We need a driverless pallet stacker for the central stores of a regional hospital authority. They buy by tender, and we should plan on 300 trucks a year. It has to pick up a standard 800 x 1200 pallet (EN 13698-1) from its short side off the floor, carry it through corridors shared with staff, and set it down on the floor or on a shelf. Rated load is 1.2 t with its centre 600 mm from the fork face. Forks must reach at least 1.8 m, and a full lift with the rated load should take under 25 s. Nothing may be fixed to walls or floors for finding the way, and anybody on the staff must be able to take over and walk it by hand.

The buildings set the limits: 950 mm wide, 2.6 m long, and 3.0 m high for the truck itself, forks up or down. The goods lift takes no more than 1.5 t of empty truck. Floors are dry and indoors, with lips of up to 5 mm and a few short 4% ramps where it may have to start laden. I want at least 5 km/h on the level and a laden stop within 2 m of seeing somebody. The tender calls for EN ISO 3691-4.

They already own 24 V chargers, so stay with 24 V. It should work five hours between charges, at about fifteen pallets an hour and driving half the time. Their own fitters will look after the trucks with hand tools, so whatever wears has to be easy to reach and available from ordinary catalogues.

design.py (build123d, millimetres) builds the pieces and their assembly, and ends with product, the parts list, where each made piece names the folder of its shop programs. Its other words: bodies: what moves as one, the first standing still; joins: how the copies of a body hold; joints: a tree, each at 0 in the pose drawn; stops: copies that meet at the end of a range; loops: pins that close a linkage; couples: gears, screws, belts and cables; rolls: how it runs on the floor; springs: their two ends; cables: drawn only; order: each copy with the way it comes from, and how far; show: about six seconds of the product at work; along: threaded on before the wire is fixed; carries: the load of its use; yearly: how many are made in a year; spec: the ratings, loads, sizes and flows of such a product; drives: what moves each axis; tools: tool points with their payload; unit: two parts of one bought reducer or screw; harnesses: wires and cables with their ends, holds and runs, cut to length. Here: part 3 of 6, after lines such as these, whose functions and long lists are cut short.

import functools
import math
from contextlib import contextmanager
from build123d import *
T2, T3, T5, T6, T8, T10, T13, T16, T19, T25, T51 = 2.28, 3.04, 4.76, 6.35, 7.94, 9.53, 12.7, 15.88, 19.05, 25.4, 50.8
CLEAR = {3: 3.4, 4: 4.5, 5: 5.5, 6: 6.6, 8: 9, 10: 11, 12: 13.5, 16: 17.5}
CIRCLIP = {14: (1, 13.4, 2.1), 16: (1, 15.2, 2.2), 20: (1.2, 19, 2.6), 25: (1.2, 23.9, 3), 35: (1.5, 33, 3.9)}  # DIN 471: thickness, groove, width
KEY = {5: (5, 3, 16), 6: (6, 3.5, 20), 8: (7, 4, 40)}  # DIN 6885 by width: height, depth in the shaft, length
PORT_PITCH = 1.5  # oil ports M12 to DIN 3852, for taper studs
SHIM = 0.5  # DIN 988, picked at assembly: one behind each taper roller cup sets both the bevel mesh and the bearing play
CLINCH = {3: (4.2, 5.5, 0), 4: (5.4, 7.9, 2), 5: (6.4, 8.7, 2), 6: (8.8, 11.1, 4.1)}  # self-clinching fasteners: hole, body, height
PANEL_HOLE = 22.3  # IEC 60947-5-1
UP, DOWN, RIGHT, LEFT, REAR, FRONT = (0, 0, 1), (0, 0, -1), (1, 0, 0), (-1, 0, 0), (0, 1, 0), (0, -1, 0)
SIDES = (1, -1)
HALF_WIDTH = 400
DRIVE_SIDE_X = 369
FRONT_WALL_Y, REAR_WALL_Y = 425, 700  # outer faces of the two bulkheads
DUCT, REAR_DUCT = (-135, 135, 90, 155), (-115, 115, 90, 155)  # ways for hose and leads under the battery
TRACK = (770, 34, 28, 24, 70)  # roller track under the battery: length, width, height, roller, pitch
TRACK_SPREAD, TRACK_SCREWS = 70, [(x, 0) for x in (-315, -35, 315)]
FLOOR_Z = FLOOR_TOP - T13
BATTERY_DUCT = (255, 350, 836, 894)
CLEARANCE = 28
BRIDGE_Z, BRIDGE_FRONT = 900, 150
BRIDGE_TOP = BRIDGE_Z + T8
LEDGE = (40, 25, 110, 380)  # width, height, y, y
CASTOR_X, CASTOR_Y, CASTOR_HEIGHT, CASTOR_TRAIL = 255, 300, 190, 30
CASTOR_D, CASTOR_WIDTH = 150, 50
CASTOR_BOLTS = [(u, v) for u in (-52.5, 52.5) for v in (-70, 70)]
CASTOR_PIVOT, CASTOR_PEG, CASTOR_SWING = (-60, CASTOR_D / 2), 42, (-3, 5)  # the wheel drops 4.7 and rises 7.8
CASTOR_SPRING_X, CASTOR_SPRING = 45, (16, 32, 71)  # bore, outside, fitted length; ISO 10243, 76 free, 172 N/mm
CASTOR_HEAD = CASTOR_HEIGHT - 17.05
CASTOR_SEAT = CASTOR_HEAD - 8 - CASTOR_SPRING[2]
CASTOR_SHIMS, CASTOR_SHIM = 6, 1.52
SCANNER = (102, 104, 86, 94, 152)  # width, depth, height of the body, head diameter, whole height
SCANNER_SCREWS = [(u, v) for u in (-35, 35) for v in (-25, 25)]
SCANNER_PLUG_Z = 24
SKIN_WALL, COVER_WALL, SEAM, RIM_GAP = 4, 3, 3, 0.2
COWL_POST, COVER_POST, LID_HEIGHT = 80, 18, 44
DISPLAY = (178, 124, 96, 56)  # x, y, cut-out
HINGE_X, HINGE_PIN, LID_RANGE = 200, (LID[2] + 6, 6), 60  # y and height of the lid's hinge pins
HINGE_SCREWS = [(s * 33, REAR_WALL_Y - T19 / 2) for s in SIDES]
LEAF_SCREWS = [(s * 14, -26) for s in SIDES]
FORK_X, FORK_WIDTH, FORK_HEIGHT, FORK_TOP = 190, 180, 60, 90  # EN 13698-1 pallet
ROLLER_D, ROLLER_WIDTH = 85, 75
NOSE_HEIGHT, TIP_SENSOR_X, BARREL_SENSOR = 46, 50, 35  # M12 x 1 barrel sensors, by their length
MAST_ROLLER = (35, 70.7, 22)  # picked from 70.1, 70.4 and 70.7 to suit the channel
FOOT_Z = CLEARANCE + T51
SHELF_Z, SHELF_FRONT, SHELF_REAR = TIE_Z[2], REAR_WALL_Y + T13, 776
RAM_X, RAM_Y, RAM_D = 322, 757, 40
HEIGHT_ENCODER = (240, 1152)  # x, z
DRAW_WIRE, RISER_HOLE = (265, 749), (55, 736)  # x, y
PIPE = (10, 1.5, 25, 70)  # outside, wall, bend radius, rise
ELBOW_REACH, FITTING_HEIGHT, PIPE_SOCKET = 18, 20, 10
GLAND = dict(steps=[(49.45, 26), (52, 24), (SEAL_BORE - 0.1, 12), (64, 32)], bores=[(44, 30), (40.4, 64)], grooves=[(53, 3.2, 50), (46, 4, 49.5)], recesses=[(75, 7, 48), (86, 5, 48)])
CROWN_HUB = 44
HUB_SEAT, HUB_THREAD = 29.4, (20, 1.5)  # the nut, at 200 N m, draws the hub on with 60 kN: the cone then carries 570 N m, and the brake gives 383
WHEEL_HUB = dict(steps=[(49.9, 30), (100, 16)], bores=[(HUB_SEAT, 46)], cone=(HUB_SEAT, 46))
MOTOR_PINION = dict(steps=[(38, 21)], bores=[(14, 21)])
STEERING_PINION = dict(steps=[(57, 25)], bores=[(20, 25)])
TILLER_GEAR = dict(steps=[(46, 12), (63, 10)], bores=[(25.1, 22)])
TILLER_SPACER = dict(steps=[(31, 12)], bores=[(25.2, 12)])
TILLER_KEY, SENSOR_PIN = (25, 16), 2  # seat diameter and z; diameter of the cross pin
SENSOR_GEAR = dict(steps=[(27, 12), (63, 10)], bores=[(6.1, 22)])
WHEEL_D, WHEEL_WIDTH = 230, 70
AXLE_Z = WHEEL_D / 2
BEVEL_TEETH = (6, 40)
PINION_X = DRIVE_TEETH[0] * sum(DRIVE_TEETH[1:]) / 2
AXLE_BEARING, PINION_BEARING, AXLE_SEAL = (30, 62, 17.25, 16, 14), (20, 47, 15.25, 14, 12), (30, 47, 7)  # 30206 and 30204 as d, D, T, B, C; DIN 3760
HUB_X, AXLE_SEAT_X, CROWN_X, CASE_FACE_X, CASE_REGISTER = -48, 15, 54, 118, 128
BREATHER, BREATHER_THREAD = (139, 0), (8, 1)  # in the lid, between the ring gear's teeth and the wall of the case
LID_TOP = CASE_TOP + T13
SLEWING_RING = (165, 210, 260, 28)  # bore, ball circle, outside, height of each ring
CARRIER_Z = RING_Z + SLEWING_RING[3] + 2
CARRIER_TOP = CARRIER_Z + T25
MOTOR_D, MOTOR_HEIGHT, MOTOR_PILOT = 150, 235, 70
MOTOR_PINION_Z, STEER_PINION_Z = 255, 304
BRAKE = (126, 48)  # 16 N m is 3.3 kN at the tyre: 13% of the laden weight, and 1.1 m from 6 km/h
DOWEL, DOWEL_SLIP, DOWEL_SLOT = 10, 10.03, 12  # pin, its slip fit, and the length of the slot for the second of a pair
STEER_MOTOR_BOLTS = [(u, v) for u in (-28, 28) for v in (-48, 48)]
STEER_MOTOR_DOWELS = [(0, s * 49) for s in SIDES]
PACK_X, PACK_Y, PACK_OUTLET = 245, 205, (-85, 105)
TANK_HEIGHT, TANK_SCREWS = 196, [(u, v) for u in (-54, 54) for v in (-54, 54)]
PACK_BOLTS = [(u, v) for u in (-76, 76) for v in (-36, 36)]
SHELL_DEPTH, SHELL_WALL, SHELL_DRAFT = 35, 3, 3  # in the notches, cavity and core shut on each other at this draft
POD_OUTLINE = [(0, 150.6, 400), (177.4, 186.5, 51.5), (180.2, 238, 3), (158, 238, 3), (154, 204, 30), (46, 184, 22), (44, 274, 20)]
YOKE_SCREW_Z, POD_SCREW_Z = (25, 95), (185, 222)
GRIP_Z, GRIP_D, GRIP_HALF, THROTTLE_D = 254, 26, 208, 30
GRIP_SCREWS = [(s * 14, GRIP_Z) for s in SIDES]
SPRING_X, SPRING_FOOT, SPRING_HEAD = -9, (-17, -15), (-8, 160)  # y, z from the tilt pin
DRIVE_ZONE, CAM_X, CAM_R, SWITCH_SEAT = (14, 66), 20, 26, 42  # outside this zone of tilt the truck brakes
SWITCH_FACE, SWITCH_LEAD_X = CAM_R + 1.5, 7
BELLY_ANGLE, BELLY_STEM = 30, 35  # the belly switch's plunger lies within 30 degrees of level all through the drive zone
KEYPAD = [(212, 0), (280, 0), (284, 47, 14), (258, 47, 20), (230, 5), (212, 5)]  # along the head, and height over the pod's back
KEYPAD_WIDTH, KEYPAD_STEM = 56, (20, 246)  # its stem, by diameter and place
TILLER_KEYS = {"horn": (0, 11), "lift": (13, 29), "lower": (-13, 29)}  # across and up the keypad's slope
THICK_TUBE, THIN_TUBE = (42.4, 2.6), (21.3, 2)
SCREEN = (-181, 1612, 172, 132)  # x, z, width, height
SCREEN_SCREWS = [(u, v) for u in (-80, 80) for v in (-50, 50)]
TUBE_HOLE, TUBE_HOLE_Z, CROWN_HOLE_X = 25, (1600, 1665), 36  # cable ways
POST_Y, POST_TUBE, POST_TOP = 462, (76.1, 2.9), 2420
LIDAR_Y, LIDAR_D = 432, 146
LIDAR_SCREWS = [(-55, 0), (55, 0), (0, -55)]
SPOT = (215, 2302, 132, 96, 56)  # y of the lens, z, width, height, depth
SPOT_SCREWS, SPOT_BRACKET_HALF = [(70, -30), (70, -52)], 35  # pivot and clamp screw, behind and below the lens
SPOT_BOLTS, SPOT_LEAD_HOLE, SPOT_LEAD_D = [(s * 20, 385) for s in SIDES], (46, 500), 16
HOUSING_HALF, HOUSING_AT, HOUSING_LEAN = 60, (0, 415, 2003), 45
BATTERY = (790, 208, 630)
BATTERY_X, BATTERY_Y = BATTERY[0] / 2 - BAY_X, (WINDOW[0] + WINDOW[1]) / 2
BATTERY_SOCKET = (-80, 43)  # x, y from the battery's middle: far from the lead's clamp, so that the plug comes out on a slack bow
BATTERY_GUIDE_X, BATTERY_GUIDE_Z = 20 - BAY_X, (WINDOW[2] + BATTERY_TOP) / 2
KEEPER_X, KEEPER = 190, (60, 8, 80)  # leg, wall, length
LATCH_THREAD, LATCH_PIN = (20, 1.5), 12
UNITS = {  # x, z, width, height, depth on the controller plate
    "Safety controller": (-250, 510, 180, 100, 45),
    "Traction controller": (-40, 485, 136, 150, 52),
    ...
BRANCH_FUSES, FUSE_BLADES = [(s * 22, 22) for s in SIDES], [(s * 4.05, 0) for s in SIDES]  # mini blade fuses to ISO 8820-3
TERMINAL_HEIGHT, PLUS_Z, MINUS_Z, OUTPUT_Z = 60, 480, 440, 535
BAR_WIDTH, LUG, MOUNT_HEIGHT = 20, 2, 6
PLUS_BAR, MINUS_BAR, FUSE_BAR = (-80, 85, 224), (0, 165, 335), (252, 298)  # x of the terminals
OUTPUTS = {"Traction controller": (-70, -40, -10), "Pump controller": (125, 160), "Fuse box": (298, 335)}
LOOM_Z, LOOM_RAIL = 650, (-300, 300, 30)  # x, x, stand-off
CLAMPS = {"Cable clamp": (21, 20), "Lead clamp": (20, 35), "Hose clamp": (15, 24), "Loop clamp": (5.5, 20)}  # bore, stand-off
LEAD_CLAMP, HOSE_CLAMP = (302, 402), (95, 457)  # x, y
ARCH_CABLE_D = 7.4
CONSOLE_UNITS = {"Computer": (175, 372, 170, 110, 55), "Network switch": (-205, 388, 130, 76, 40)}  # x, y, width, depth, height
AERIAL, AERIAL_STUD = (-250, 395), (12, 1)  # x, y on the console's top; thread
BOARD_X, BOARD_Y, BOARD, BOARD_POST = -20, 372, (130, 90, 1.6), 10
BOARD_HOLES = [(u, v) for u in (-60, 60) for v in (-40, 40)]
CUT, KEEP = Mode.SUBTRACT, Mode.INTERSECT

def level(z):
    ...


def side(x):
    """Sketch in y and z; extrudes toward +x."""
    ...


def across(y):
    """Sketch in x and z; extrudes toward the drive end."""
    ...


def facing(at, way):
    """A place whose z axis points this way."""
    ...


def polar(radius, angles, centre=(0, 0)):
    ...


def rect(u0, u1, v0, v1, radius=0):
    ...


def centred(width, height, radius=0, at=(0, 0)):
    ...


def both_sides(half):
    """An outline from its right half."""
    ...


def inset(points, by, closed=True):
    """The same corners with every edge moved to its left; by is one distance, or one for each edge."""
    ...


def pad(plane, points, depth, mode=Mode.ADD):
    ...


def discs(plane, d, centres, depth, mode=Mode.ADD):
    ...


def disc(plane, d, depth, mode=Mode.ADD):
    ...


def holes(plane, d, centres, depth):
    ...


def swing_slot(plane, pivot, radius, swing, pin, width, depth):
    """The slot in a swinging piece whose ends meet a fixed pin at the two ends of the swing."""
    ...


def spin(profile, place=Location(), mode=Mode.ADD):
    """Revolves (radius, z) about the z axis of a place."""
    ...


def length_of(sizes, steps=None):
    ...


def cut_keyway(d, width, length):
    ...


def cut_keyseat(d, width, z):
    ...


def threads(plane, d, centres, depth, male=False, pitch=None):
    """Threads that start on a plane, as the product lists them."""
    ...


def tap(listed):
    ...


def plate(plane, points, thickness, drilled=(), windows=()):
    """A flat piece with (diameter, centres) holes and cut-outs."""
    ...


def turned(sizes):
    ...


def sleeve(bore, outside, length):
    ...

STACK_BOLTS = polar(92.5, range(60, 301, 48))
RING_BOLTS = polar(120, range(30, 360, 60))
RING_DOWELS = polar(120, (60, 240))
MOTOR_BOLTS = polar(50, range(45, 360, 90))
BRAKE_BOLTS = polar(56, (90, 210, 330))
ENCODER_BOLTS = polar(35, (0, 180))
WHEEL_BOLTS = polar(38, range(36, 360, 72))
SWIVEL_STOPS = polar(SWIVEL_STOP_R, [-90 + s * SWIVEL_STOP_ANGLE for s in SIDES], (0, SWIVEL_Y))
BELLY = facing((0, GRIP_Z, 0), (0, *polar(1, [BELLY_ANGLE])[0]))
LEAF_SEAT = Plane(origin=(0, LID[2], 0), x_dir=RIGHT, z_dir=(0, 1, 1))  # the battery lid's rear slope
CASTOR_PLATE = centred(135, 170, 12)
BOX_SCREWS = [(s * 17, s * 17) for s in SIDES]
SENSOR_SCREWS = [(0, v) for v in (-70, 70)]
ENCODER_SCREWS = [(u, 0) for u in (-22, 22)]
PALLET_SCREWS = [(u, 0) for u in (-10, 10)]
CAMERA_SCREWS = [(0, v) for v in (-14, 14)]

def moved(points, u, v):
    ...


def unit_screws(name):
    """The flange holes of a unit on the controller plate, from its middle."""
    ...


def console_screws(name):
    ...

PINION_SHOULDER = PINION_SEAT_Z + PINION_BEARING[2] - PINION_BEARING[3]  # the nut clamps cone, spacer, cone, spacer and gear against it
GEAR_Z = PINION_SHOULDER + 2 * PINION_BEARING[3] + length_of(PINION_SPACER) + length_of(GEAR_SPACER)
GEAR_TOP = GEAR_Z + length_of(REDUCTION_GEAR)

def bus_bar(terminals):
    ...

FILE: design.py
def make_minus_bar():
    return bus_bar(MINUS_BAR)


def make_fuse_bar():
    return bus_bar(FUSE_BAR)


def make_interface_board():
    return plate(Plane.XY, centred(*BOARD[:2]), BOARD[2], [(3.2, BOARD_HOLES)])


# ---------------------------------------------------------------- standard parts

HEADS = {  # head diameter or width across flats, height, key
    "Cap screw": {3: (5.5, 3, 2.5), 4: (7, 4, 3), 5: (8.5, 5, 4), 6: (10, 6, 5), 8: (13, 8, 6), 10: (16, 10, 8), 12: (18, 12, 10), 16: (24, 16, 14)},
    "Button screw": {4: (7.6, 2.2, 2.5), 5: (9.5, 2.75, 3), 6: (10.5, 3.3, 4)},
    "Hexagon bolt": {12: (18, 7.5, 0)},
}
STANDARD = {"Cap screw": "ISO4762", "Button screw": "ISO7380", "Hexagon bolt": "ISO4017", "Set screw": "ISO4026"}


def hexagon(plane, flats, depth, mode=Mode.ADD):
    pad(plane, polar(flats / math.sqrt(3), range(0, 360, 60)), depth, mode)


@functools.cache
def make_screw(kind, d, length):
    with BuildPart() as screw:
        spin([(0, 0), (0, -length), (d / 2 - 0.5, -length), (d / 2, 0.5 - length), (d / 2, 0)])
        head, height, key = HEADS[kind][d] if kind in HEADS else (0, 0, d / 2)
        if kind == "Hexagon bolt":
            hexagon(Plane.XY, head, height)
        elif head:
            spin([(0, 0), (head / 2, 0), (head / 2, height, height * (0.85 if kind == "Button screw" else 0.1)), (0, height)])
        if key:
            hexagon(level(height), key, -0.6 * (height or d), CUT)
    return screw.part


@functools.cache
def make_dowel(d, length):
    return turned(dict(steps=[(d, length)]))


@functools.cache
def make_circlip(shaft):
    thickness, groove, width = CIRCLIP[shaft]
    lugs = groove / 2 + width + 1.4
    with BuildPart() as clip:
        discs(Plane.XY, groove + 1.6 * width, [(0, 0.2 * width)], thickness)
        pad(Plane.XY, rect(-5.8, 5.8, -lugs, 0), thickness)
        disc(Plane.XY, 2 * lugs, thickness, KEEP)
        disc(Plane.XY, groove, thickness, CUT)
        pad(Plane.XY, rect(-1.8, 1.8, -shaft, 0), thickness, CUT)
        holes(Plane.XY, 1.8, [(s * 3.8, -math.sqrt((lugs - 2) ** 2 - 3.8**2)) for s in SIDES], thickness)
    return clip.part


@functools.cache
def make_key(width):
    with BuildPart() as key:
        with BuildSketch(Plane.YZ):
            SlotOverall(KEY[width][2], width + 0.02, rotation=90)  # tight, as in a P9 seat
        extrude(amount=KEY[width][0])
    return key.part


@functools.cache
def make_standoff(length):
    with BuildPart() as post:
        hexagon(Plane.XY, 10, length)
        tap(standoff_threads(length))
    return post.part


def standoff_threads(length):
    return threads(Plane.XY, 6, [(0, 0)], -8, male=True) + threads(level(length), 6, [(0, 0)], -12)


def make_anchor_nut():
    with BuildPart() as nut:
        hexagon(Plane.XY, 24, 14.8)
        disc(Plane.XY, 16, 14.8, CUT)
    return nut.part


def make_chain_pin():
    return turned(dict(steps=[(9, 2), (5.96, 31)], grooves=[(30.2, 0.8, 5)]))


def make_pin_clip():
    with BuildPart() as clip:
        spin(rect(2.5, 5.5, 0, 0.7))
        pad(Plane.XY, rect(-2.05, 2.05, -6, 0), 0.7, CUT)
    return clip.part


def make_spring_pin():
    return sleeve(SENSOR_PIN - 0.8, SENSOR_PIN + 0.04, 26)


def bearing_ring(bore, outside, width, inner, shoulder):
    """A ring of a ball bearing or a mast roller."""
    return sleeve(bore, shoulder, width) if inner else sleeve(shoulder + 0.06, outside, width)


def taper_ring(bore, outside, width, cone, cup, inner):
    """The cone, with its rollers, or the cup of a taper roller bearing; the cup's back lies on z = 0."""
    ends, rim = ((width - cone, width), bore / 2) if inner else ((0, cup), outside / 2)
    race = [(outside / 2 - 6 + 3.5 * z / width + 0.03 * (not inner), z) for z in ends]
    with BuildPart() as ring:
        spin([(rim, ends[0]), *race, (rim, ends[1])])
    return ring.part


def make_roller_bearing_inner():
    return bearing_ring(20, 47, 14, True, 28.6)


def make_roller_bearing_outer():
    return bearing_ring(20, 47, 14, False, 28.6)


def make_tiller_bearing_inner():
    return bearing_ring(25, 47, 12, True, 32)


def make_tiller_bearing_outer():
    return bearing_ring(25, 47, 12, False, 32)


def make_axle_bearing_inner():
    return taper_ring(*AXLE_BEARING, True)


def make_axle_bearing_outer():
    return taper_ring(*AXLE_BEARING, False)


def make_pinion_bearing_inner():
    return taper_ring(*PINION_BEARING, True)


def make_pinion_bearing_outer():
    return taper_ring(*PINION_BEARING, False)


def make_mast_roller_inner():
    return bearing_ring(*MAST_ROLLER, True, 47)


def make_mast_roller_outer():
    return bearing_ring(*MAST_ROLLER, False, 47)


def make_roller_spacer():
    return sleeve(20.1, 28, 2)


def make_roller_tube():
    """Keeps the two bearings of a load roller apart"""
    return sleeve(20.1, 26, ROLLER_WIDTH - 28)


def make_hub_washer():
    return sleeve(21, 37, 3)


def make_hub_nut():
    with BuildPart() as nut:
        hexagon(Plane.XY, 30, 15)
        disc(Plane.XY, 27, 20)
        equip("Hub nut")
    return nut.part


def make_pinion_nut():
    with BuildPart() as nut:
        spin([(0, 0), (13, 0), (16, 1.7), (16, 6), (0, 6)])
        for x, y in polar(16, range(0, 360, 90)):
            pad(Plane.XY, centred(4, 4, 0, (x, y)), 6, CUT)
        equip("Pinion nut")
    return nut.part


def make_washer_m8():
    return sleeve(8.4, 16, 1.6)


def make_washer_m10():
    return sleeve(10.5, 20, 2)


def make_washer_m12():
    return sleeve(13, 24, 2.5)


def make_axle_shim():
    return sleeve(50, 61.9, SHIM)


def make_pinion_shim():
    return sleeve(37, 46.9, SHIM)


def make_large_washer():
    return sleeve(6.4, 18, 1.6)


def make_axle_seal():
    return sleeve(*AXLE_SEAL)


def make_pulley_bush():
    return sleeve(25.03, 28, 30)


def make_ram_bush():
    return sleeve(RAM_D + 0.06, 44, 30)


def make_rod_seal():
    return sleeve(RAM_D - 0.7, 48.6, 6.3)


def make_wiper():
    return sleeve(RAM_D - 0.6, 48.4, 4.5)


def make_gland_ring():
    with BuildPart() as ring:
        Torus(GLAND["grooves"][0][2] / 2 + 1.2, 1.2)
    return ring.part


def make_cover_ring():
    with BuildPart() as ring:
        Torus(63.2, 1.2)
    return ring.part


def make_tilt_bush():
    return sleeve(16.02, 18, 15)


def make_tiller_grommet():
    with BuildPart() as grommet:
        spin([(2.6, -7), (14, -7), (14, -4.5), (12.1, -4.5), (12.1, 4.5), (14, 4.5), (14, 7), (2.6, 7)])
        holes(level(-7), 3.4, [(SWITCH_LEAD_X, 0)], 14)
    return grommet.part


def cable_bush(bore, hole, wall):
    """Rubber bush with one flange, 0.2 larger than its hole."""
    seat, lip = hole / 2 + 0.1, hole / 2 + 2
    with BuildPart() as bush:
        spin([(bore / 2, -1.5), (lip, -1.5), (lip, 0), (seat, 0), (seat, wall), (bore / 2, wall)])
    return bush.part


def make_lamp_grommet():
    return cable_bush(13, SPOT_LEAD_D, T8)


def make_cable_grommet():
    return cable_bush(22, TUBE_HOLE, T3)


def make_grip_grommet():
    return cable_bush(ARCH_CABLE_D - 0.1, TUBE_HOLE, T3)


def make_tube_bush():
    return cable_bush(32, THICK_TUBE[0] - 2 * THICK_TUBE[1], 8)


EDGE_GUARDS = {"Duct guard": (DUCT, FRONT_WALL_Y, T13), "Rear duct guard": (REAR_DUCT, REAR_WALL_Y - T19, T19), "Lead guard": (BATTERY_DUCT, FRONT_WALL_Y, T13)}  # window, y, wall


def edge_guard(name):
    """Rubber angle strip that lines a window in a bulkhead."""
    window, _, wall = EDGE_GUARDS[name]
    with BuildPart() as guard:
        pad(Plane.XZ, rect(*window, 15), -wall - 1)
        pad(Plane.XZ, inset(rect(*window, 15), -4), 2)
        pad(across(wall + 1), inset(rect(*window, 15), 2), wall + 3, CUT)
    return guard.part


def make_tie_mount():
    with BuildPart() as mount:
        pad(Plane.XY, centred(28, 28, 2), 2)
        pad(Plane.XY, centred(12, 12, 2), MOUNT_HEIGHT)
        pad(across(6), rect(-3, 3, 2, 4), 12, CUT)
    return mount.part


def cable_clamp(name):
    bore, reach = CLAMPS[name]
    with BuildPart() as clamp:  # its two halves are drawn as one
        discs(across(6), bore + 9, [(0, reach)], 12)
        disc(Plane.XY, 11, reach)
        holes(across(6), bore, [(0, reach)], 12)
        equip(name)
    return clamp.part


def make_ring_nut():
    return sleeve(22, 29, 6)


def make_stop_disc():
    return sleeve(PANEL_HOLE, 90, 1)


def make_spring_screw():
    with BuildPart() as screw:
        spin([(0, -6), (2.5, -6), (2.5, 0), (3, 0), (3, 6.5), (5, 6.5), (5, 11), (0, 11)])
        hexagon(level(11), 3, -2.5, CUT)
    return screw.part


# ---------------------------------------------------------------- bought units

SOCKET_HEIGHT = 8
SOCKETS = {  # unit: {socket: (plug, where it stands on the unit, the way it faces)}
    "Scanner body": {"io": ("M12 8", (0, SCANNER[1] / 2, SCANNER_PLUG_Z), REAR)},
    "Lidar": {"io": ("M12 8", (0, POST_Y + 12 - LIDAR_Y, 0), DOWN)},
    "Depth camera": {"io": ("M12 8", (36, -20, 0), FRONT)},
    "Rear sensor": {"io": ("M8 4", (12, -60, 19), FRONT)},
    "Pallet sensor": {"io": ("M8 4", (0, -12, 28), FRONT)},
    "Sensor box": {"io": ("M12 8", (0, 25, 12), REAR), "pallet": ("M8 4", (0, -25, 12), FRONT), "right": ("M8 4", (25, 0, 12), RIGHT), "left": ("M8 4", (-25, 0, 12), LEFT)},
    "Height encoder": {"io": ("M12 5", (-45, 27, 0), LEFT)},
    "Speed encoder": {"io": ("M12 8", (0, 0, 36), UP)},
    "Steering gearmotor": {"power": ("M12 power", (-16, 0, 215), UP), "angle": ("M12 5", (16, 0, 215), UP)},
    "Pump motor": {"valve": ("Deutsch 4", (20, 85, 245), UP)},
    "Battery cells": {"plug": ("SB175", (*BATTERY_SOCKET, BATTERY[2] + 35), RIGHT)},
    "Battery latch": {"io": ("M8 4", (11, 0, 24), RIGHT)},
    "Display": {"io": ("M8 4", (0, -5, -30), DOWN)},
    "Touch screen": {"io": ("M12 8", (40, 0, -30), DOWN)},
    "Computer": {"io": ("M12 8", (-60, -20, 55), UP), "screen": ("M12 8", (-20, -25, 55), UP), "net": ("M12 4", (-20, 25, 55), UP), "camera": ("M12 8", (40, 30, 55), UP)},
    "Network switch": {"power": ("M8 4", (48, -18, 40), UP), "net": ("M12 4", (45, 18, 40), UP), "lidar": ("M12 8", (-5, 20, 40), UP), "aerial": ("SMA", (-45, -18, 40), UP)},
}
PANEL_SOCKETS = {  # socket: (plug, x, height above the plate, on the upper or lower edge)
    "Safety controller": {"loom": ("Mini-Fit 2x11", -20, 22, 1), "curtain": ("M12 8", -70, 45, 0), "brake": ("M8 4", 75, 45, 0), "arch": ("M17", -72, 26, 1), "speed": ("M12 8", 64, 34, 1), "front": ("M12 8", -64, 18, -1), "left": ("M8 4", -32, 18, -1), "carriage": ("M12 8", 0, 18, -1), "right": ("M8 4", 32, 18, -1), "height": ("M12 5", 64, 18, -1)},
    "Traction controller": {"loom": ("Mini-Fit 2x4", 0, 18, 1), "brake": ("M8 4", -55, 40, 1), "sensor": ("M8 4", 55, 40, 1)},
    "Pump controller": {"loom": ("Mini-Fit 2x5", -30, 18, 1)},
    "Main contactor": {"loom": ("Mini-Fit 2x2", -5, 22, 1)},
    "Fuse box": {"loom": ("Mega-Fit 2x3", -5, 22, 1)},
    "Steering controller": {"loom": ("Mega-Fit 2x2", -10, 22, -1), "bus": ("Mini-Fit 2x4", 45, 22, -1), "power": ("M12 power", -35, 42, 0), "angle": ("M12 5", -5, 42, 0), "tiller": ("M8 4", 45, 42, 0)},
    "Converter": {"loom": ("Mini-Fit 2x4", -26, 22, -1)},
    "Distributor": {"loom": ("Mini-Fit 2x3", 10, 22, -1), "tiller": ("M8 4", -22, 42, 0), "display": ("M8 4", 22, 42, 0)},
    "Horn": {"loom": ("Mini-Fit 2x2", 5, 20, -1)},
}
for unit, listed in PANEL_SOCKETS.items():
    SOCKETS[unit] = {name: (plug, (x, edge * UNITS[unit][3] / 2, z), (0, edge, 0) if edge else UP) for name, (plug, x, z, edge) in listed.items()}


def terminals_of(name):
    x, z, width = UNITS[name][:3]
    spots = [(u, PLUS_Z) for u in PLUS_BAR + FUSE_BAR] + [(u, MINUS_Z) for u in MINUS_BAR] + [(u, OUTPUT_Z) for u in OUTPUTS.get(name, ())]
    return moved([p for p in spots if abs(p[0] - x) < width / 2 and z < LOOM_Z], -x, -z)


MIDDLE = [(0, 0)]
PUMP_TERMINALS = [(u, 365) for u in (-40, -8)]
PANEL_THREAD = threads(Plane.XY, 22, MIDDLE, -16, male=True, pitch=1.5)
PORT_THREAD = threads(Plane.XY, 12, MIDDLE, -10, male=True, pitch=PORT_PITCH)
OIL_PLUGS = ((5, 6), (8, 8), (12, 12))
THREADS = {
    "Scanner body": threads(Plane.XY, 5, SCANNER_SCREWS, 10),
    "Lidar": threads(Plane.XY, 6, LIDAR_SCREWS, 12),
    "Spot lamp": [t for s in SIDES for t in threads(side(s * (SPOT_BRACKET_HALF - T3)), 6, SPOT_SCREWS, -s * 12)],
    "Depth camera": [t for s in SIDES for t in threads(side(s * (HOUSING_HALF - T2)), 4, CAMERA_SCREWS, -s * 9)],
    "Pallet sensor": threads(Plane.XY, 4, PALLET_SCREWS, 12),
    "Height encoder": threads(Plane.XZ, 6, ENCODER_SCREWS, -12),
    "Touch screen": threads(Plane.XY, 4, SCREEN_SCREWS, 7),
    "Traction motor": threads(Plane.XY, 8, MOTOR_BOLTS, 16) + threads(level(MOTOR_HEIGHT), 6, BRAKE_BOLTS, -16),
    "Pump motor": threads(level(TANK_HEIGHT), 6, TANK_SCREWS, 17),
    "Brake": threads(level(BRAKE[1]), 4, ENCODER_BOLTS, -9),
    "Slewing ring outer": threads(level(SLEWING_RING[3] + 2), 10, RING_BOLTS, -SLEWING_RING[3]),
    "Battery latch": threads(Plane.XY, LATCH_THREAD[0], MIDDLE, -KEEPER[1], male=True, pitch=LATCH_THREAD[1]),
    "Hinge leaf": threads(LEAF_SEAT, 6, LEAF_SCREWS, 7),
    **dict.fromkeys(("Tip sensor", "Tilt switch"), threads(Plane.XY, 12, MIDDLE, BARREL_SENSOR, male=True, pitch=1)),
    "Tiller switches": [t for s in SIDES for t in threads(level(s * (SHELL_DEPTH - SHELL_WALL)), 5, [(0, z) for z in POD_SCREW_Z], -s * 12)] + threads(level(25), 5, GRIP_SCREWS, -13),
    "Tiller sensor": threads(Plane.XY, 12, MIDDLE, -8, male=True),
    "Board standoff": threads(level(BOARD_POST), 3, MIDDLE, -7),
    "Drag plunger": threads(level(1), 10, MIDDLE, 22, male=True),
    **{f"Oil plug M{d}x{length}": threads(Plane.XY, d, MIDDLE, -length, male=True) for d, length in OIL_PLUGS},
    **{f"Clinch nut M{d}": threads(level(CLINCH[d][2]), d, MIDDLE, -CLINCH[d][2] - 2.2) for d in (4, 5, 6)},
    **dict.fromkeys(CLAMPS, threads(Plane.XY, 5, MIDDLE, 9)),
    "Wire end": threads(Plane.XY, 6, MIDDLE, -8, male=True),
    "Hub nut": threads(Plane.XY, HUB_THREAD[0], MIDDLE, 20, pitch=HUB_THREAD[1]),
    "Breather": threads(Plane.XY, BREATHER_THREAD[0], MIDDLE, -8, male=True, pitch=BREATHER_THREAD[1]),
    "Pinion nut": threads(Plane.XY, 20, MIDDLE, 6, pitch=1),
    "Bevel pinion": threads(level(GEAR_TOP - 2), 20, MIDDLE, 10, male=True, pitch=1),
    "Ring nut": threads(Plane.XY, 22, MIDDLE, 6, pitch=1.5),
    "Aerial": threads(Plane.XY, AERIAL_STUD[0], MIDDLE, -12, male=True, pitch=AERIAL_STUD[1]),
    "Aerial nut": threads(Plane.XY, AERIAL_STUD[0], MIDDLE, 4, pitch=AERIAL_STUD[1]),
    "Spring screw": threads(Plane.XY, 5, MIDDLE, -6, male=True),
    **dict.fromkeys(("Button body", "Amber lamp", "Key switch"), PANEL_THREAD),
    **dict.fromkeys(("Pipe fitting", "Hose nipple", "Burst valve"), PORT_THREAD),
    **{name: threads(level(TERMINAL_HEIGHT), 8, terminals_of(name), -16) for name in UNITS},
    **{name: threads(Plane.XY, 4, console_screws(name), 9) for name in CONSOLE_UNITS},
    **{f"Standoff M6x{length}": standoff_threads(length) for length in (COWL_POST, COVER_POST)},
}


def equip(name):
    """The threads and sockets of a unit."""
    tap(THREADS.get(name, ()))
    for plug, foot, way in SOCKETS.get(name, {}).values():
        face = Plane(facing(foot, way))
        if "Fit" in plug:
            pad(face, centred(5 * int(plug.rpartition("x")[2]) + 5, 15), SOCKET_HEIGHT)
        elif plug == "SB175":
            pad(face, centred(54, 25), SOCKET_HEIGHT)
        else:
            disc(face, {"SMA": 6.35, "M8": 10}.get(plug.split()[0], 16), SOCKET_HEIGHT)


def make_scanner_body():
    width, depth, height = SCANNER[:3]
    with BuildPart() as body:
        pad(Plane.XY, both_sides([(width / 2, -depth / 2, 46), (width / 2, depth / 2, 5)]), height)
        equip("Scanner body")
    return body.part


def make_scanner_head():
    _, _, foot, d, top = SCANNER
    with BuildPart() as head:
        spin([(0, foot), (d / 2 - 2, foot), (d / 2 - 2, foot + 8), (d / 2 - 13, foot + 10), (d / 2, top - 20), (d / 2, top, 4), (0, top)])
    return head.part


def make_lidar():
    with BuildPart() as lidar:
        spin([(0, 0), (LIDAR_D / 2, 0), (LIDAR_D / 2, 68, 6), (46, 72), (56, 125), (56, 145, 8), (0, 145)])
        equip("Lidar")
    return lidar.part


def make_spot_lamp():
    _, _, width, height, depth = SPOT
    with BuildPart() as lamp:
        with BuildSketch(across(depth)):
            Ellipse(width / 2, height / 2)
        extrude(amount=depth)
        (y, high), (_, low) = SPOT_SCREWS
        pad(side(T3 - SPOT_BRACKET_HALF), rect(depth - 10, y + 10, low - 9, high + 12, 8), 2 * (SPOT_BRACKET_HALF - T3))
        equip("Spot lamp")
    return lamp.part


def make_spot_lens():
    with BuildPart() as lens:
        with BuildSketch(Plane.XZ):
            Ellipse(SPOT[2] / 2 - 4, SPOT[3] / 2 - 4)
        extrude(amount=3)
        for s in SIDES:
            spin([(0, 0), (27, 0), (22, 9, 12), (0, 13)], facing((s * 29, -3, 0), FRONT))
    return lens.part


def make_depth_camera():
    with BuildPart() as camera:
        pad(side(T2 - HOUSING_HALF), centred(40, 48, 8), 2 * (HOUSING_HALF - T2))
        holes(across(20), 20, [(x, 0) for x in (-36, 0, 36)], 2)
        equip("Depth camera")
    return camera.part


def make_rear_sensor():
    with BuildPart() as sensor:
        pad(Plane.XY, centred(42, 160, 8), 4)
        pad(side(-21), both_sides([(60, 0), (60, 34, 8)]), 42)
        holes(Plane.XY, CLEAR[5], SENSOR_SCREWS, 4)
        equip("Rear sensor")
    return sensor.part


def make_pallet_sensor():
    with BuildPart() as sensor:
        pad(Plane.XY, centred(32, 24, 3), 42)
        holes(across(12), 16, [(0, 28)], 2)
        equip("Pallet sensor")
    return sensor.part


def barrel_sensor(name, nut):
    """An M12 x 1 sensor that looks down its axis, with its lock nut so far behind its face."""
    with BuildPart() as sensor:
        hexagon(level(nut), 16, 4)
        equip(name)
    return sensor.part


def make_tip_sensor():
    return barrel_sensor("Tip sensor", T6 - 1)


def make_tilt_switch():
    return barrel_sensor("Tilt switch", SWITCH_SEAT - SWITCH_FACE - 4)


def make_sensor_box():
    with BuildPart() as box:
        pad(Plane.XY, centred(50, 50, 4), 24)
        holes(Plane.XY, CLEAR[4], BOX_SCREWS, 24)
        equip("Sensor box")
    return box.part


def make_height_encoder():
    with BuildPart() as encoder:
        pad(Plane.XZ, centred(90, 62, 6), -54)
        discs(level(31), 12, moved([DRAW_WIRE], -HEIGHT_ENCODER[0], -SHELF_FRONT - T6), 12)
        equip("Height encoder")
    return encoder.part


def make_wire_end():
    with BuildPart() as end:
        hexagon(Plane.XY, 10, 12)
        equip("Wire end")
    return end.part


def make_touch_screen():
    _, _, width, height = SCREEN
    with BuildPart() as screen:
        pad(Plane.XY, centred(width, height, 4), 8)
        pad(Plane.XY, centred(width - 25, height - 17, 3), -30)
        pad(level(8), centred(width - 36, height - 30), -2, CUT)
        equip("Touch screen")
    return screen.part


def make_screen_glass():
    return plate(level(6), centred(SCREEN[2] - 36, SCREEN[3] - 30), 2)


DISPLAY_BODY = centred(DISPLAY[2] - 0.3, DISPLAY[3] + 0.4, 7, (0, -0.5))


def make_display():
    with BuildPart() as display:
        pad(Plane.XY, centred(DISPLAY[2] + 22, DISPLAY[3] + 16, 14), 4)
        pad(Plane.XY, DISPLAY_BODY, -30)
        pad(level(4), centred(DISPLAY[2] - 22, DISPLAY[3] - 12), -2, CUT)
        equip("Display")
    return display.part


def make_display_glass():
    return plate(level(2), centred(DISPLAY[2] - 22, DISPLAY[3] - 12), 2)


def make_display_clamp():
    return plate(level(-SKIN_WALL - 0.1), centred(DISPLAY[2] + 12, DISPLAY[3] + 12, 10), -5, windows=[centred(DISPLAY[2] - 0.4, DISPLAY[3] + 0.3, 7, (0, -0.5))])


def make_button_body():
    with BuildPart() as body:
        disc(Plane.XY, 29.5, 11)
        equip("Button body")
    return body.part


def make_button_contacts():
    return plate(level(-16), centred(30, 38, 2), -28)


def make_stop_head():
    with BuildPart() as head:
        spin([(0, 11), (12, 11), (12, 22), (20, 24), (20, 37, 5), (0, 40)])
    return head.part


def make_isolator_knob():
    with BuildPart() as knob:
        spin([(0, 11), (16, 11), (16, 4), (40, 4), (38, 11, 4), (0, 15)])
    return knob.part


def make_amber_lamp():
    with BuildPart() as lamp:
        spin([(0, 0), (24, 0), (24, 8), (21, 9), (20, 50, 16), (0, 50)])
        disc(level(-16), 20, -16)
        equip("Amber lamp")
    return lamp.part


def make_key_switch():
    with BuildPart() as switch:
        spin([(0, 0), (15, 0), (14, 8, 2), (0, 8)])
        pad(side(-1.25), rect(-11, 11, 7, 30, 5), 2.5)
        disc(level(-16), 20, -20)
        equip("Key switch")
    return switch.part


def panel_unit(name):
    width, height, depth = UNITS[name][2:]
    with BuildPart() as case:
        pad(Plane.XY, centred(width, height + 28, 3), 4)
        pad(Plane.XY, centred(width, height, 4), depth)
        holes(Plane.XY, CLEAR[5], unit_screws(name), 4)
        if terminals_of(name):
            discs(Plane.XY, 18, terminals_of(name), TERMINAL_HEIGHT)
        for spot in BRANCH_FUSES if name == "Distributor" else ():
            for blade in moved(FUSE_BLADES, *spot):
                pad(level(depth), centred(2.8, 0.8, 0, blade), -8, CUT)
        equip(name)
    return case.part


def make_branch_fuse():
    with BuildPart() as fuse:
        pad(Plane.XY, centred(11, 3.8, 0.5), 8.8)
        for blade in FUSE_BLADES:
            pad(Plane.XY, centred(2.82, 0.82, 0, blade), -7.5)
    return fuse.part


def console_unit(name):
    width, depth, height = CONSOLE_UNITS[name][2:]
    with BuildPart() as case:
        pad(Plane.XY, centred(width, depth, 4), height)
        for z in range(8, height - 6, 8):
            pad(level(z), rect(-width / 2, width / 2, -depth / 2, 5 - depth / 2), 4, CUT)
        equip(name)
    return case.part


def make_aerial():
    with BuildPart() as aerial:
        spin([(0, 0), (40, 0), (38, 14, 9), (0, 15)])
        equip("Aerial")
    return aerial.part


def make_aerial_nut():
    with BuildPart() as nut:
        hexagon(Plane.XY, 17, 4)
        equip("Aerial nut")
    return nut.part


CELL_ROOM = inset(centred(*BATTERY[:2]), (19, 6, 5, 6))


def make_battery_tray():
    width, depth, height = BATTERY
    with BuildPart() as box:
        pad(Plane.XY, centred(width, depth, 5), height)
        pad(level(6), CELL_ROOM, height, CUT)
        pad(level(height), centred(LATCH_PIN + 4, 50, 0, (KEEPER_X - BATTERY_X, -depth / 2)), -LATCH_PIN, CUT)  # for the latch
        pad(side(width / 2), centred(170, 110, 4, (0, 445)), 1)  # rating plate
        for s in SIDES:  # for the hooks of a puller or a hoist
            pad(across(depth / 2), centred(40, 16, 7, (s * (width / 2 - 45), height - 22)), depth, CUT)
    return box.part


def make_battery_cells():
    width, depth, height = BATTERY
    top, step = height - 30, (width - 12) / 12
    xs = [step * (k - 5.5) for k in range(12)]
    with BuildPart() as cells:
        pad(level(6), CELL_ROOM, top - 6)
        discs(level(top), 34, [(x, 7) for x in xs], 20)
        for k, x in enumerate(xs[:-1]):
            pad(level(top), centred(2, depth, 0, (x + step / 2, 0)), -15, CUT)
            pad(level(top), centred(step + 24, 24, 10, (x + step / 2, 55 * (-1) ** k + 7)), 14)
        pad(level(top), moved(rect(-74, 0, -28, 28), *BATTERY_SOCKET), 80)
        equip("Battery cells")
    return cells.part

def make_roller_track():
    length, width, height, roller, pitch = TRACK
    axles = [(pitch * k, height - roller / 2) for k in range(-5, 6)]
    with BuildPart() as track:  # its rollers turn only while the battery is changed, and are drawn as one with it
        pad(Plane.XY, centred(length, width), height - 4)
        pad(level(3), centred(length, width - 6), height, CUT)
        discs(across(width / 2), 6, axles, width)
        discs(across(width / 2 - 4), roller, axles, width - 8)
        holes(Plane.XY, CLEAR[6], TRACK_SCREWS, 3)
    return track.part


def make_battery_latch():
    """The tray lifts the pin by its 45 degree bevel on the way in; the pin's straight side holds it until the knob is pulled."""
    r, tip = LATCH_PIN / 2, -KEEPER[1] - LATCH_PIN
    with BuildPart() as latch:
        spin([(0, tip), (r, tip), (r, 0), (10, 0), (10, 38), (7, 38), (7, 50), (16, 54), (16, 62, 4), (0, 62)])
        pad(across(r), [(-r, tip - 1), (r + 0.5, tip - 1), (r + 0.5, tip + LATCH_PIN - 0.5)], LATCH_PIN, CUT)
        hexagon(Plane.XY, 30, 9)
        pad(Plane.YZ, centred(13, 20, 2, (0, 24)), 11)
        equip("Battery latch")
    return latch.part


def make_hinge_base():
    with BuildPart() as base:
        pad(Plane.XY, rect(-42, 42, REAR_WALL_Y - T19, REAR_WALL_Y - 1, 3), 3)
        discs(side(-24), 10, [HINGE_PIN], 48)
        holes(side(-12.1), 16, [HINGE_PIN], 24.2)
        discs(side(-24), 5, [HINGE_PIN], 48)
        holes(Plane.XY, CLEAR[6], HINGE_SCREWS, 3)
    return base.part


def make_hinge_leaf():
    with BuildPart() as leaf:
        pad(LEAF_SEAT, rect(-24, 24, -38, -9, 4), 7)
        pad(LEAF_SEAT.offset(4), rect(-12, 12, -14, 0), 6)
        discs(side(-12), 10, [HINGE_PIN], 24)
        holes(side(-12), 5.04, [HINGE_PIN], 24)
        equip("Hinge leaf")
    return leaf.part


def make_castor_plate():
    with BuildPart() as top:
        pad(level(CASTOR_HEIGHT), CASTOR_PLATE, -6)
        disc(level(CASTOR_HEIGHT - 6), 90, -11)
        holes(level(CASTOR_HEIGHT), CLEAR[10], CASTOR_BOLTS, -6)
    return top.part


CASTOR_SPRINGS = [(s * CASTOR_SPRING_X, CASTOR_TRAIL) for s in SIDES]


def make_castor_fork():
    """The swivelling head, with the pivot and the stop pegs of the swing arm."""
    half, (y, z), ceiling = CASTOR_WIDTH / 2 + 6.6, CASTOR_PIVOT, CASTOR_SEAT + CASTOR_SPRING[2]
    with BuildPart() as fork:
        pad(side(-half - 6), [(y - 18, z - 18, 14), (-4, z - 18, 12), (10, CASTOR_HEAD), (-48, CASTOR_HEAD), (y - 18, z + 30, 20)], 2 * half + 12)
        pad(side(-half), rect(-90, 90, 0, ceiling), 2 * half, CUT)
        pad(level(ceiling), rect(-64, 64, 0, 49, 12), CASTOR_HEAD - ceiling)
        discs(level(ceiling), 14, CASTOR_SPRINGS, -12)
        discs(side(-half), 16, [CASTOR_PIVOT], 2 * half)
        for s in SIDES:
            discs(side(s * half), 12, [(y + CASTOR_PEG, z)], -s * 6)
    return fork.part


def make_castor_arm():
    half, (y, z) = CASTOR_WIDTH / 2 + 0.3, CASTOR_PIVOT
    with BuildPart() as arm:
        pad(side(-half - 6), rect(y - 16, CASTOR_TRAIL + 20, z - 20, z + 18, 14), 2 * half + 12)
        pad(level(CASTOR_SEAT), centred(126, 36, 8, (0, CASTOR_TRAIL)), -14)
        pad(side(-half), rect(y + 12, 90, 0, CASTOR_HEAD), 2 * half, CUT)
        discs(level(CASTOR_SEAT), 14, CASTOR_SPRINGS, 8)
        discs(side(-half - 10), 20, [(CASTOR_TRAIL, z)], 2 * half + 20)
        holes(side(-half - 6), 16.06, [CASTOR_PIVOT], 2 * half + 12)
        swing_slot(side(-half - 6), CASTOR_PIVOT, CASTOR_PEG, CASTOR_SWING, 12, 13, 2 * half + 12)
    return arm.part


def make_castor_spring():
    return sleeve(*CASTOR_SPRING)


def make_castor_wheel():
    half = CASTOR_WIDTH / 2
    with BuildPart() as wheel:
        spin([(10.03, -half), (CASTOR_D / 2, -half, 6), (CASTOR_D / 2, half, 6), (10.03, half)])
    return wheel.part


def make_load_roller():
    return turned(dict(steps=[(ROLLER_D, ROLLER_WIDTH)], bores=[(47, 14), (40, ROLLER_WIDTH - 28), (47, 14)]))


def make_drive_tyre():
    half = WHEEL_WIDTH / 2
    with BuildPart() as tyre:
        spin([(97, -half), (AXLE_Z, -half, 7), (AXLE_Z, half, 7), (97, half)])
    return tyre.part


def make_wheel_centre():
    half, face = WHEEL_WIDTH / 2, HUB_X + length_of(WHEEL_HUB, 1)
    with BuildPart() as centre:
        spin([(25, face - 12), (87, face - 12, 3), (88, -half), (97, -half), (97, half), (88, half), (86, face, 6), (25, face)])
        holes(level(face), CLEAR[10], WHEEL_BOLTS, -12)
    return centre.part


BEVEL_SLOPE = BEVEL_TEETH[0] / BEVEL_TEETH[1]


def cut_circlip_groove(shaft, z):
    spin(rect(CIRCLIP[shaft][1] / 2, shaft, z, z + CIRCLIP[shaft][0] + 0.1), mode=CUT)


def make_bevel_pinion():
    with BuildPart() as pinion:  # drawn to its pitch cone
        spin([(0, AXLE_Z + 40), (40 * BEVEL_SLOPE, AXLE_Z + 40), (63 * BEVEL_SLOPE, AXLE_Z + 63), (13.5, AXLE_Z + 64), (13.5, PINION_SHOULDER), (10.005, PINION_SHOULDER), (10.005, GEAR_Z), (10, GEAR_Z), (10, GEAR_TOP), (0, GEAR_TOP)])
        equip("Bevel pinion")
        cut_keyseat(20, 6, GEAR_TOP - 12.5)
    return pinion.part


def make_crown_wheel():
    with BuildPart() as crown:
        face = [(r, PINION_X - CROWN_X - r * BEVEL_SLOPE - 0.3) for r in (60, 40)]
        spin([(16, 0), (60, 0), *face, (36, 13), (25, 13), (25, CROWN_HUB), (16, CROWN_HUB)])
        cut_keyway(32, 8, CROWN_HUB)
    return crown.part


def make_traction_motor():
    with BuildPart() as motor:
        spin([(10.05, -4), (MOTOR_PILOT / 2 - 0.02, -4), (MOTOR_PILOT / 2 - 0.02, 0), (MOTOR_D / 2, 0), (MOTOR_D / 2, MOTOR_HEIGHT, 3), (10.05, MOTOR_HEIGHT), (10.05, MOTOR_HEIGHT - 30), (41, MOTOR_HEIGHT - 30), (41, 30), (10.05, 30)])
        holes(level(100), 9, polar(MOTOR_D / 2, range(10, 360, 20)), 115)
        pad(level(MOTOR_HEIGHT), rect(-18, 18, -MOTOR_D / 2 - 2.5, -60, 3), -18)  # outlet of the three leads
        equip("Traction motor")
    return motor.part


def make_traction_rotor():
    seat, top = MOTOR_PINION_Z - LID_TOP, MOTOR_HEIGHT + BRAKE[1] + 20
    shoulder = seat + length_of(MOTOR_PINION)
    with BuildPart() as rotor:
        spin([(0, seat - 4), (7, seat - 4), (7, shoulder), (10, shoulder), (10, 30.1), (40.5, 30.1), (40.5, MOTOR_HEIGHT - 30.1), (10, MOTOR_HEIGHT - 30.1), (10, MOTOR_HEIGHT), (7.5, MOTOR_HEIGHT), (7.5, top), (0, top)])
        cut_keyseat(14, 5, seat + 10)
        cut_circlip_groove(14, seat - 1.1)
    return rotor.part


def make_brake():
    with BuildPart() as brake:
        spin([(48.5, 0), (BRAKE[0] / 2, 0), (BRAKE[0] / 2, BRAKE[1]), (14, BRAKE[1]), (14, 10.4), (48.5, 10.4)])
        holes(Plane.XY, CLEAR[6], BRAKE_BOLTS, BRAKE[1])
        equip("Brake")
    return brake.part


def make_brake_disc():
    with BuildPart() as lining:
        spin(rect(7.5, 47.5, 0.2, 10.2))
    return lining.part


def make_speed_encoder():
    with BuildPart() as encoder:
        pad(Plane.XY, centred(80, 20, 6), 2)
        disc(Plane.XY, 58, 36)
        disc(Plane.XY, 15.1, 24, CUT)
        holes(Plane.XY, CLEAR[4], ENCODER_BOLTS, 2)
        equip("Speed encoder")
    return encoder.part


def make_slewing_ring_inner():
    bore, track, _, height = SLEWING_RING
    with BuildPart() as ring:  # the row of balls is drawn as a ridge
        spin([(bore / 2, 0), (track / 2 - 1, 0), (track / 2 - 1, 8), (track / 2 + 6, 15), (track / 2 - 1, 22), (track / 2 - 1, height), (bore / 2, height)])
        holes(Plane.XY, CLEAR[8], STACK_BOLTS, height)
    return ring.part


def make_slewing_ring_outer():
    _, track, outside, height = SLEWING_RING
    with BuildPart() as ring:
        spin([(track / 2, 2), (outside / 2, 2), (outside / 2, height + 2), (track / 2, height + 2), (track / 2, 21.05), (track / 2 + 6.05, 15), (track / 2, 8.95)])
        holes(level(height + 2), DOWEL, RING_DOWELS, -12)
        equip("Slewing ring outer")
    return ring.part


STEER_SEAT = STEER_PINION_Z - CARRIER_TOP


def make_steering_gearmotor():
    nose = STEER_SEAT + length_of(STEERING_PINION) + 2
    with BuildPart() as case:
        pad(Plane.XY, centred(78, 116, 8), 10)
        spin([(0, 60), (12.55, 60), (12.55, nose), (20, nose), (20, 0), (38, 0), (38, 85), (36, 86), (36, 180), (38, 181), (38, 215, 4), (0, 215)])
        disc(Plane.XY, 25.1, 10, CUT)
        holes(Plane.XY, CLEAR[8], STEER_MOTOR_BOLTS, 10)
        holes(Plane.XY, DOWEL, STEER_MOTOR_DOWELS, 10)
        equip("Steering gearmotor")
    return case.part


def make_steering_output():
    shoulder = STEER_SEAT + length_of(STEERING_PINION)
    with BuildPart() as shaft:
        spin([(0, STEER_SEAT - 4), (10, STEER_SEAT - 4), (10, shoulder), (12.5, shoulder), (12.5, 59.9), (0, 59.9)])
        cut_keyseat(20, 6, STEER_SEAT + 12)
        cut_circlip_groove(20, STEER_SEAT - 1.3)
    return shaft.part


def make_oil_tank():
    with BuildPart() as tank:
        pad(Plane.XY, centred(176, 94, 10), 6)
        pad(Plane.XY, centred(124, 124, 45), TANK_HEIGHT)
        pad(Plane.XY, rect(-40, 40, -92, 100, 15), TANK_HEIGHT - 10)
        discs(level(TANK_HEIGHT - 10), 24, [(0, -77)], 16)  # filler cap with breather
        pad(level(TANK_HEIGHT), centred(124, 124, 6), -6)
        holes(level(TANK_HEIGHT), CLEAR[6], TANK_SCREWS, -6)
        holes(Plane.XY, CLEAR[8], PACK_BOLTS, 6)
    return tank.part


def make_pump_motor():
    with BuildPart() as motor:
        pad(level(TANK_HEIGHT), centred(124, 124, 6), 60)
        pad(level(205), rect(0, 40, 60, 105, 4), 40)
        pad(level(210), [(-62, 35), (-35, 62), (PACK_OUTLET[0] + 10, PACK_OUTLET[1] + 18, 6), (PACK_OUTLET[0] - 20, PACK_OUTLET[1] + 5, 6)], 30)
        discs(level(210), 18, [PACK_OUTLET], -15)
        spin([(0, 256), (57, 256), (57, 396, 8), (0, 396)])
        discs(across(30), 16, PUMP_TERMINALS, -38)
        equip("Pump motor")
    return motor.part


def make_pipe_fitting():
    with BuildPart() as fitting:
        hexagon(Plane.XY, 17, FITTING_HEIGHT)
        equip("Pipe fitting")
        disc(level(FITTING_HEIGHT), PIPE[0], -PIPE_SOCKET, CUT)
        disc(level(-10), 7, 30, CUT)
    return fitting.part


def make_hose_nipple():
    with BuildPart() as nipple:
        hexagon(Plane.XY, 19, 8)
        disc(Plane.XY, 16, FITTING_HEIGHT)
        equip("Hose nipple")
        disc(level(-10), 5.5, 30, CUT)
    return nipple.part


def make_breather():
    with BuildPart() as breather:  # its valve and baffle are not drawn
        hexagon(Plane.XY, 11, 6)
        spin([(0, 0), (5, 0), (5, 13, 2), (0, 13)])
        equip("Breather")
        disc(level(11), 3, -20, CUT)
        holes(Plane.YZ, 2, [(0, 9)], 5)
    return breather.part


def make_burst_valve():
    with BuildPart() as elbow:
        hexagon(Plane.XY, 17, ELBOW_REACH + 9)
        discs(Plane.YZ, 16, [(0, ELBOW_REACH)], 28)
        equip("Burst valve")
        holes(side(28), PIPE[0], [(0, ELBOW_REACH)], -PIPE_SOCKET)
        holes(Plane.YZ, 6, [(0, ELBOW_REACH)], 28)
        disc(level(-10), 7, ELBOW_REACH + 14, CUT)
    return elbow.part


def make_tiller_sensor():
    with BuildPart() as sensor:
        disc(Plane.XY, 24, 20)
        equip("Tiller sensor")
        disc(level(10.05), 6.06, -20, CUT)
    return sensor.part


def make_drag_plunger():
    with BuildPart() as plunger:
        disc(Plane.XY, 4.5, 2)
        equip("Drag plunger")
        hexagon(level(23), 3, -3, CUT)
    return plunger.part


def make_sensor_spindle():
    with BuildPart() as spindle:
        disc(level(10), 6, -46)
        holes(side(-3), SENSOR_PIN, [(0, length_of(SENSOR_GEAR, 1) / 2 - length_of(TILLER_GEAR) - length_of(TILLER_SPACER))], 6)
    return spindle.part


def make_clinch_nut(d):
    hole, body, height = CLINCH[d]
    with BuildPart() as nut:
        disc(Plane.XY, body, height)
        disc(Plane.XY, hole + 0.06, -2.2)  # the sheet flows into its knurl and undercut; drawn as a press fit
        equip(f"Clinch nut M{d}")
    return nut.part


def make_board_standoff():
    hole, body, _ = CLINCH[3]
    with BuildPart() as post:
        disc(Plane.XY, body, BOARD_POST)
        disc(Plane.XY, hole + 0.06, -2.2)
        equip("Board standoff")
    return post.part


SPRING_RUN = Vector(0, *SPRING_FOOT) - Vector(0, *SPRING_HEAD)


def make_gas_spring_tube():
    with BuildPart() as tube:
        pad(level(-3), rect(-7.5, 18, -7.5, 7.5, 6), 6)
        disc(side(14), 18, 92)
        disc(side(20), 8.1, 90, CUT)
        disc(level(-3), 8.1, 6, CUT)
    return tube.part


def make_gas_spring_rod():
    length = SPRING_RUN.length
    with BuildPart() as rod:
        pad(level(-3), rect(length - 14, length + 6, -6, 6, 5), 6)
        disc(side(length - 13), 7.95, -80)
        holes(level(-3), 6.1, [(length, 0)], 6)
    return rod.part


def make_tiller_switches():
    half = SHELL_DEPTH - SHELL_WALL
    with BuildPart() as block:
        pad(side(-22), [(172, -half), (240, -half), (269, -12), (269, 12), (240, half), (172, half)], 44)
        discs(side(-89), THROTTLE_D, [(GRIP_Z, 0)], 178)
        disc(Plane(BELLY), 12, BELLY_STEM)
        discs(Plane.XY, KEYPAD_STEM[0], [(0, KEYPAD_STEM[1])], -SHELL_DEPTH - 8)
        holes(side(-89), GRIP_D + 0.3, [(GRIP_Z, 0)], 178)
        equip("Tiller switches")
    return block.part


KEYPAD_PROFILE = [(y, -SHELL_DEPTH - height, *radius) for y, height, *radius in KEYPAD]
KEYPAD_RUN = Vector(0, *KEYPAD_PROFILE[3][:2]) - Vector(0, *KEYPAD_PROFILE[4])
KEYPAD_SLOPE = Plane(origin=(0, *KEYPAD_PROFILE[4]), x_dir=LEFT, z_dir=Vector(LEFT).cross(KEYPAD_RUN))


def make_tiller_keypad():
    """Plugs onto the switch module through the pod's back, which faces up between the operator's thumbs."""
    with BuildPart() as keypad:
        pad(side(-KEYPAD_WIDTH / 2), KEYPAD_PROFILE, KEYPAD_WIDTH)
        pad(across(300), rect(-KEYPAD_WIDTH / 2, KEYPAD_WIDTH / 2, KEYPAD_PROFILE[2][1] - 1, 0, 16), 100, KEEP)
        pad(Plane.XY, rect(-KEYPAD_WIDTH / 2, KEYPAD_WIDTH / 2, KEYPAD[0][0], KEYPAD[2][0], 14), KEYPAD_PROFILE[2][1], KEEP)
        holes(level(-SHELL_DEPTH), KEYPAD_STEM[0], [(0, KEYPAD_STEM[1])], -8)
        holes(level(-SHELL_DEPTH), CLEAR[5], [(0, POD_SCREW_Z[1])], -KEYPAD[-1][1])
        holes(KEYPAD_SLOPE, 16, TILLER_KEYS.values(), -2)
    return keypad.part


def make_tiller_key():
    with BuildPart() as key:
        spin([(0, -2), (8, -2), (8, 5, 2), (0, 5)])
    return key.part


def make_throttle_paddle():
    with BuildPart() as paddle:
        pad(side(-21), [(-38, -8, 6), (18, -26, 14), (24, 18, 14), (-4, 44, 6), (-18, 22, 10), (-40, 12, 6)], 42)
        disc(side(-21), THROTTLE_D, 42, CUT)
    return paddle.part


def make_belly_button():
    """Wraps over the end of the head, which is what meets a trapped operator."""
    end = POD_OUTLINE[-1][1] + 4
    with BuildPart() as button:
        pad(level(-22), rect(-38, 38, 232, end + 11, 11), SHELL_DEPTH + 56)
        fillet(button.faces().sort_by(Axis.Z)[-1].edges(), 10)
        pad(level(SHELL_DEPTH + 4), rect(-50, 50, 200, end), -70, CUT)
        disc(Plane(BELLY), 12, BELLY_STEM, CUT)
    return button.part


# ---------------------------------------------------------------- places, joins and order of assembly

places, bodies, joins, joints, stops, springs, wheels = {}, {"chassis": []}, [], [], [], [], []
order = []
benches = [order]


def place_of(copy):
    piece, _, count = copy.rpartition("-")
    return places[piece][int(count) - 1]


def point(place, local=(0, 0, 0)):
    return tuple(round(c, 3) for c in (place * Pos(*local)).position)


def way(place, local=UP):
    return tuple(round(c, 6) for c in (place * Pos(*local)).position - place.position)


def put(pieces, at=Location(), body="chassis", come=UP, travel=60, step=None, **joined):
    """One step: a piece, or the parts of a unit as {piece: body}, and what it is joined to."""
    copies = []
    for piece, on in (pieces if isinstance(pieces, dict) else dict.fromkeys([pieces] if isinstance(pieces, str) else pieces, body)).items():
        places.setdefault(piece, []).append(at)
        copies.append(f"{piece}-{len(places[piece])}")
        bodies.setdefault(on, []).append(copies[-1])
    for kind, others in joined.items():
        joins.extend([copies[0], other, kind] for other in ([others] if isinstance(others, str) else others))
    benches[-1].append({"put": copies, **(step or {"from": come, "travel": travel})})
    return copies[0] if isinstance(pieces, str) else copies


def screws(piece, plane, centres, body="chassis", turned_over=False, beyond=3, away=None):
    """Screws whose heads lie on a plane, on the side that it faces; away is their way round what stands over them."""
    seats = [plane.location * Pos(*c) * Rot(180 * turned_over, 0, 0) for c in centres]
    travel = int(piece.rpartition("x")[2]) + beyond
    copies = [put(piece, seat, body, way(seat), travel, away and {"path": [way(seat, (0, 0, travel)), away]}) for seat in seats]
    benches[-1][-len(copies) :] = [benches[-1][-1] | {"put": copies}]
    return copies


def cover_screws(plane, centres, body="chassis", away=None):
    """Plastics take a large washer under each head."""
    for centre in centres:
        put("Large washer", plane.location * Pos(*centre), body, way(plane.location), 15, away and {"path": [way(plane.location, (0, 0, 15)), away]})
    screws("Button screw M6x12", plane.offset(1.6), centres, body, away=away)


def clinch_nuts(d, plane, centres, sheet, turned_over=False):
    """Threads for thin sheet, pressed in from the side that the plane faces."""
    for centre in centres:
        seat = plane.location * Pos(*centre) * Rot(180 * turned_over, 0, 0)
        put(f"Clinch nut M{d}", seat, come=way(seat), travel=30, press=sheet)


@contextmanager
def aside(name, come=UP, travel=100, step=None):
    """A group that is built on the bench and then fitted as one."""
    benches.append([])
    yield
    steps = benches.pop()
    benches[-1] += [{"group": name, "steps": steps}, {"put": ["@" + name], **(step or {"from": come, "travel": travel})}]


def joint(name, kind, on, at, axis, **more):
    joints.append({"name": name, "type": kind, "on": on, "moves": more.pop("moves", name), "at": at, "axis": axis, **more})
    return name


def hand(s):
    return "right" if s > 0 else "left"


def plate_at(s, x, thickness):
    """The place of a side plate whose inner face lies x from the middle."""
    return Pos(x if s > 0 else -x - thickness, 0, 0)


def half_turn(s):
    return Rot(0, 0, 90 - 90 * s)


def fit_key(shaft, at, d, width, z, body):
    put(f"Key {width}", at * Pos(d / 2 - KEY[width][1], 0, z), body, way(at, RIGHT), 10, press=shaft)


def fit_clamp(name, at, wall, screw, body="chassis"):
    """A cable or hose clamp, screwed on from behind the plate that it stands on."""
    put(name, at, body, way(at))
    screws(f"Button screw M5x{screw}", Plane(at).offset(-wall), MIDDLE, body, True)


def fit_button(parts, seat, wall):
    put(parts, seat, come=way(seat), travel=45)
    put("Ring nut", seat * Pos(0, 0, -wall - 6), come=way(seat, DOWN), travel=80)
    if "Button body" in parts:
        put("Button contacts", seat, come=way(seat, DOWN), travel=80)


def build_chassis():
    rear = put("Rear bulkhead", Pos(0, REAR_WALL_Y, 0))
    legs = [put("Leg", Pos(s * FORK_X, 0, 0), come=DOWN, weld=rear) for s in SIDES]
    for s, leg in zip(SIDES, legs):
        put("Leg sole", Pos(s * FORK_X, 0, CLEARANCE), come=DOWN, weld=leg)
    floor = put("Battery floor", Pos(0, 0, FLOOR_Z), come=FRONT, weld=rear)
    front = put("Front bulkhead", Pos(0, FRONT_WALL_Y, 0), come=FRONT, weld=[floor, *legs])
    for s, bulkhead, y in ((1, front, FRONT_WALL_Y + T13), (-1, rear, REAR_WALL_Y - T19)):
        put("Battery guide", Pos(BATTERY_GUIDE_X, y, BATTERY_GUIDE_Z) * Rot(90 - 90 * s, 0, 0), come=(0, s, 0), weld=bulkhead)
    walls = []
    for s in SIDES:
        walls.append(put("Drive side", plate_at(s, DRIVE_SIDE_X, T10), come=FRONT, weld=front))
        put(f"Bay side {hand(s)}", come=(s, 0, 0), weld=[front, rear])
        cheek = put("Mast cheek", plate_at(s, HALF_WIDTH - T19, T19), come=REAR, weld=rear)
        put("Mast seat", Pos(0, 0, FOOT_Z - T25 / 2) * Rot(0, 90 - 90 * s, 0), come=REAR, travel=100, weld=[rear, cheek])
        put("Castor deck", Pos(s * CASTOR_X, CASTOR_Y, CASTOR_HEIGHT + CASTOR_SHIMS * CASTOR_SHIM + T16 * (s < 0)) * Rot(0, 90 - 90 * s, 0), weld=[walls[-1], front])
        put("Carrier ledge", Pos(s * (DRIVE_SIDE_X - LEDGE[0] / 2), 0, CARRIER_Z - LEDGE[1] / 2) * Rot(0, 90 - 90 * s, 0), weld=walls[-1])
    bridge = put("Tiller bridge", Pos(0, 0, BRIDGE_Z), weld=[front, *walls])
    for spot in SWIVEL_STOPS:
        put("Swivel stop", Pos(*spot, BRIDGE_TOP), weld=bridge)


def fit_cable_ways():
    for name, (_, y, _) in EDGE_GUARDS.items():
        put(name, Pos(0, y, 0), come=FRONT, travel=30, glue="Front bulkhead-1" if y == FRONT_WALL_Y else "Rear bulkhead-1")
    fit_clamp("Hose clamp", facing((*HOSE_CLAMP, FLOOR_Z), DOWN), T13, 20)
    fit_clamp("Lead clamp", facing((*LEAD_CLAMP, BRIDGE_Z), DOWN), T8, 16)
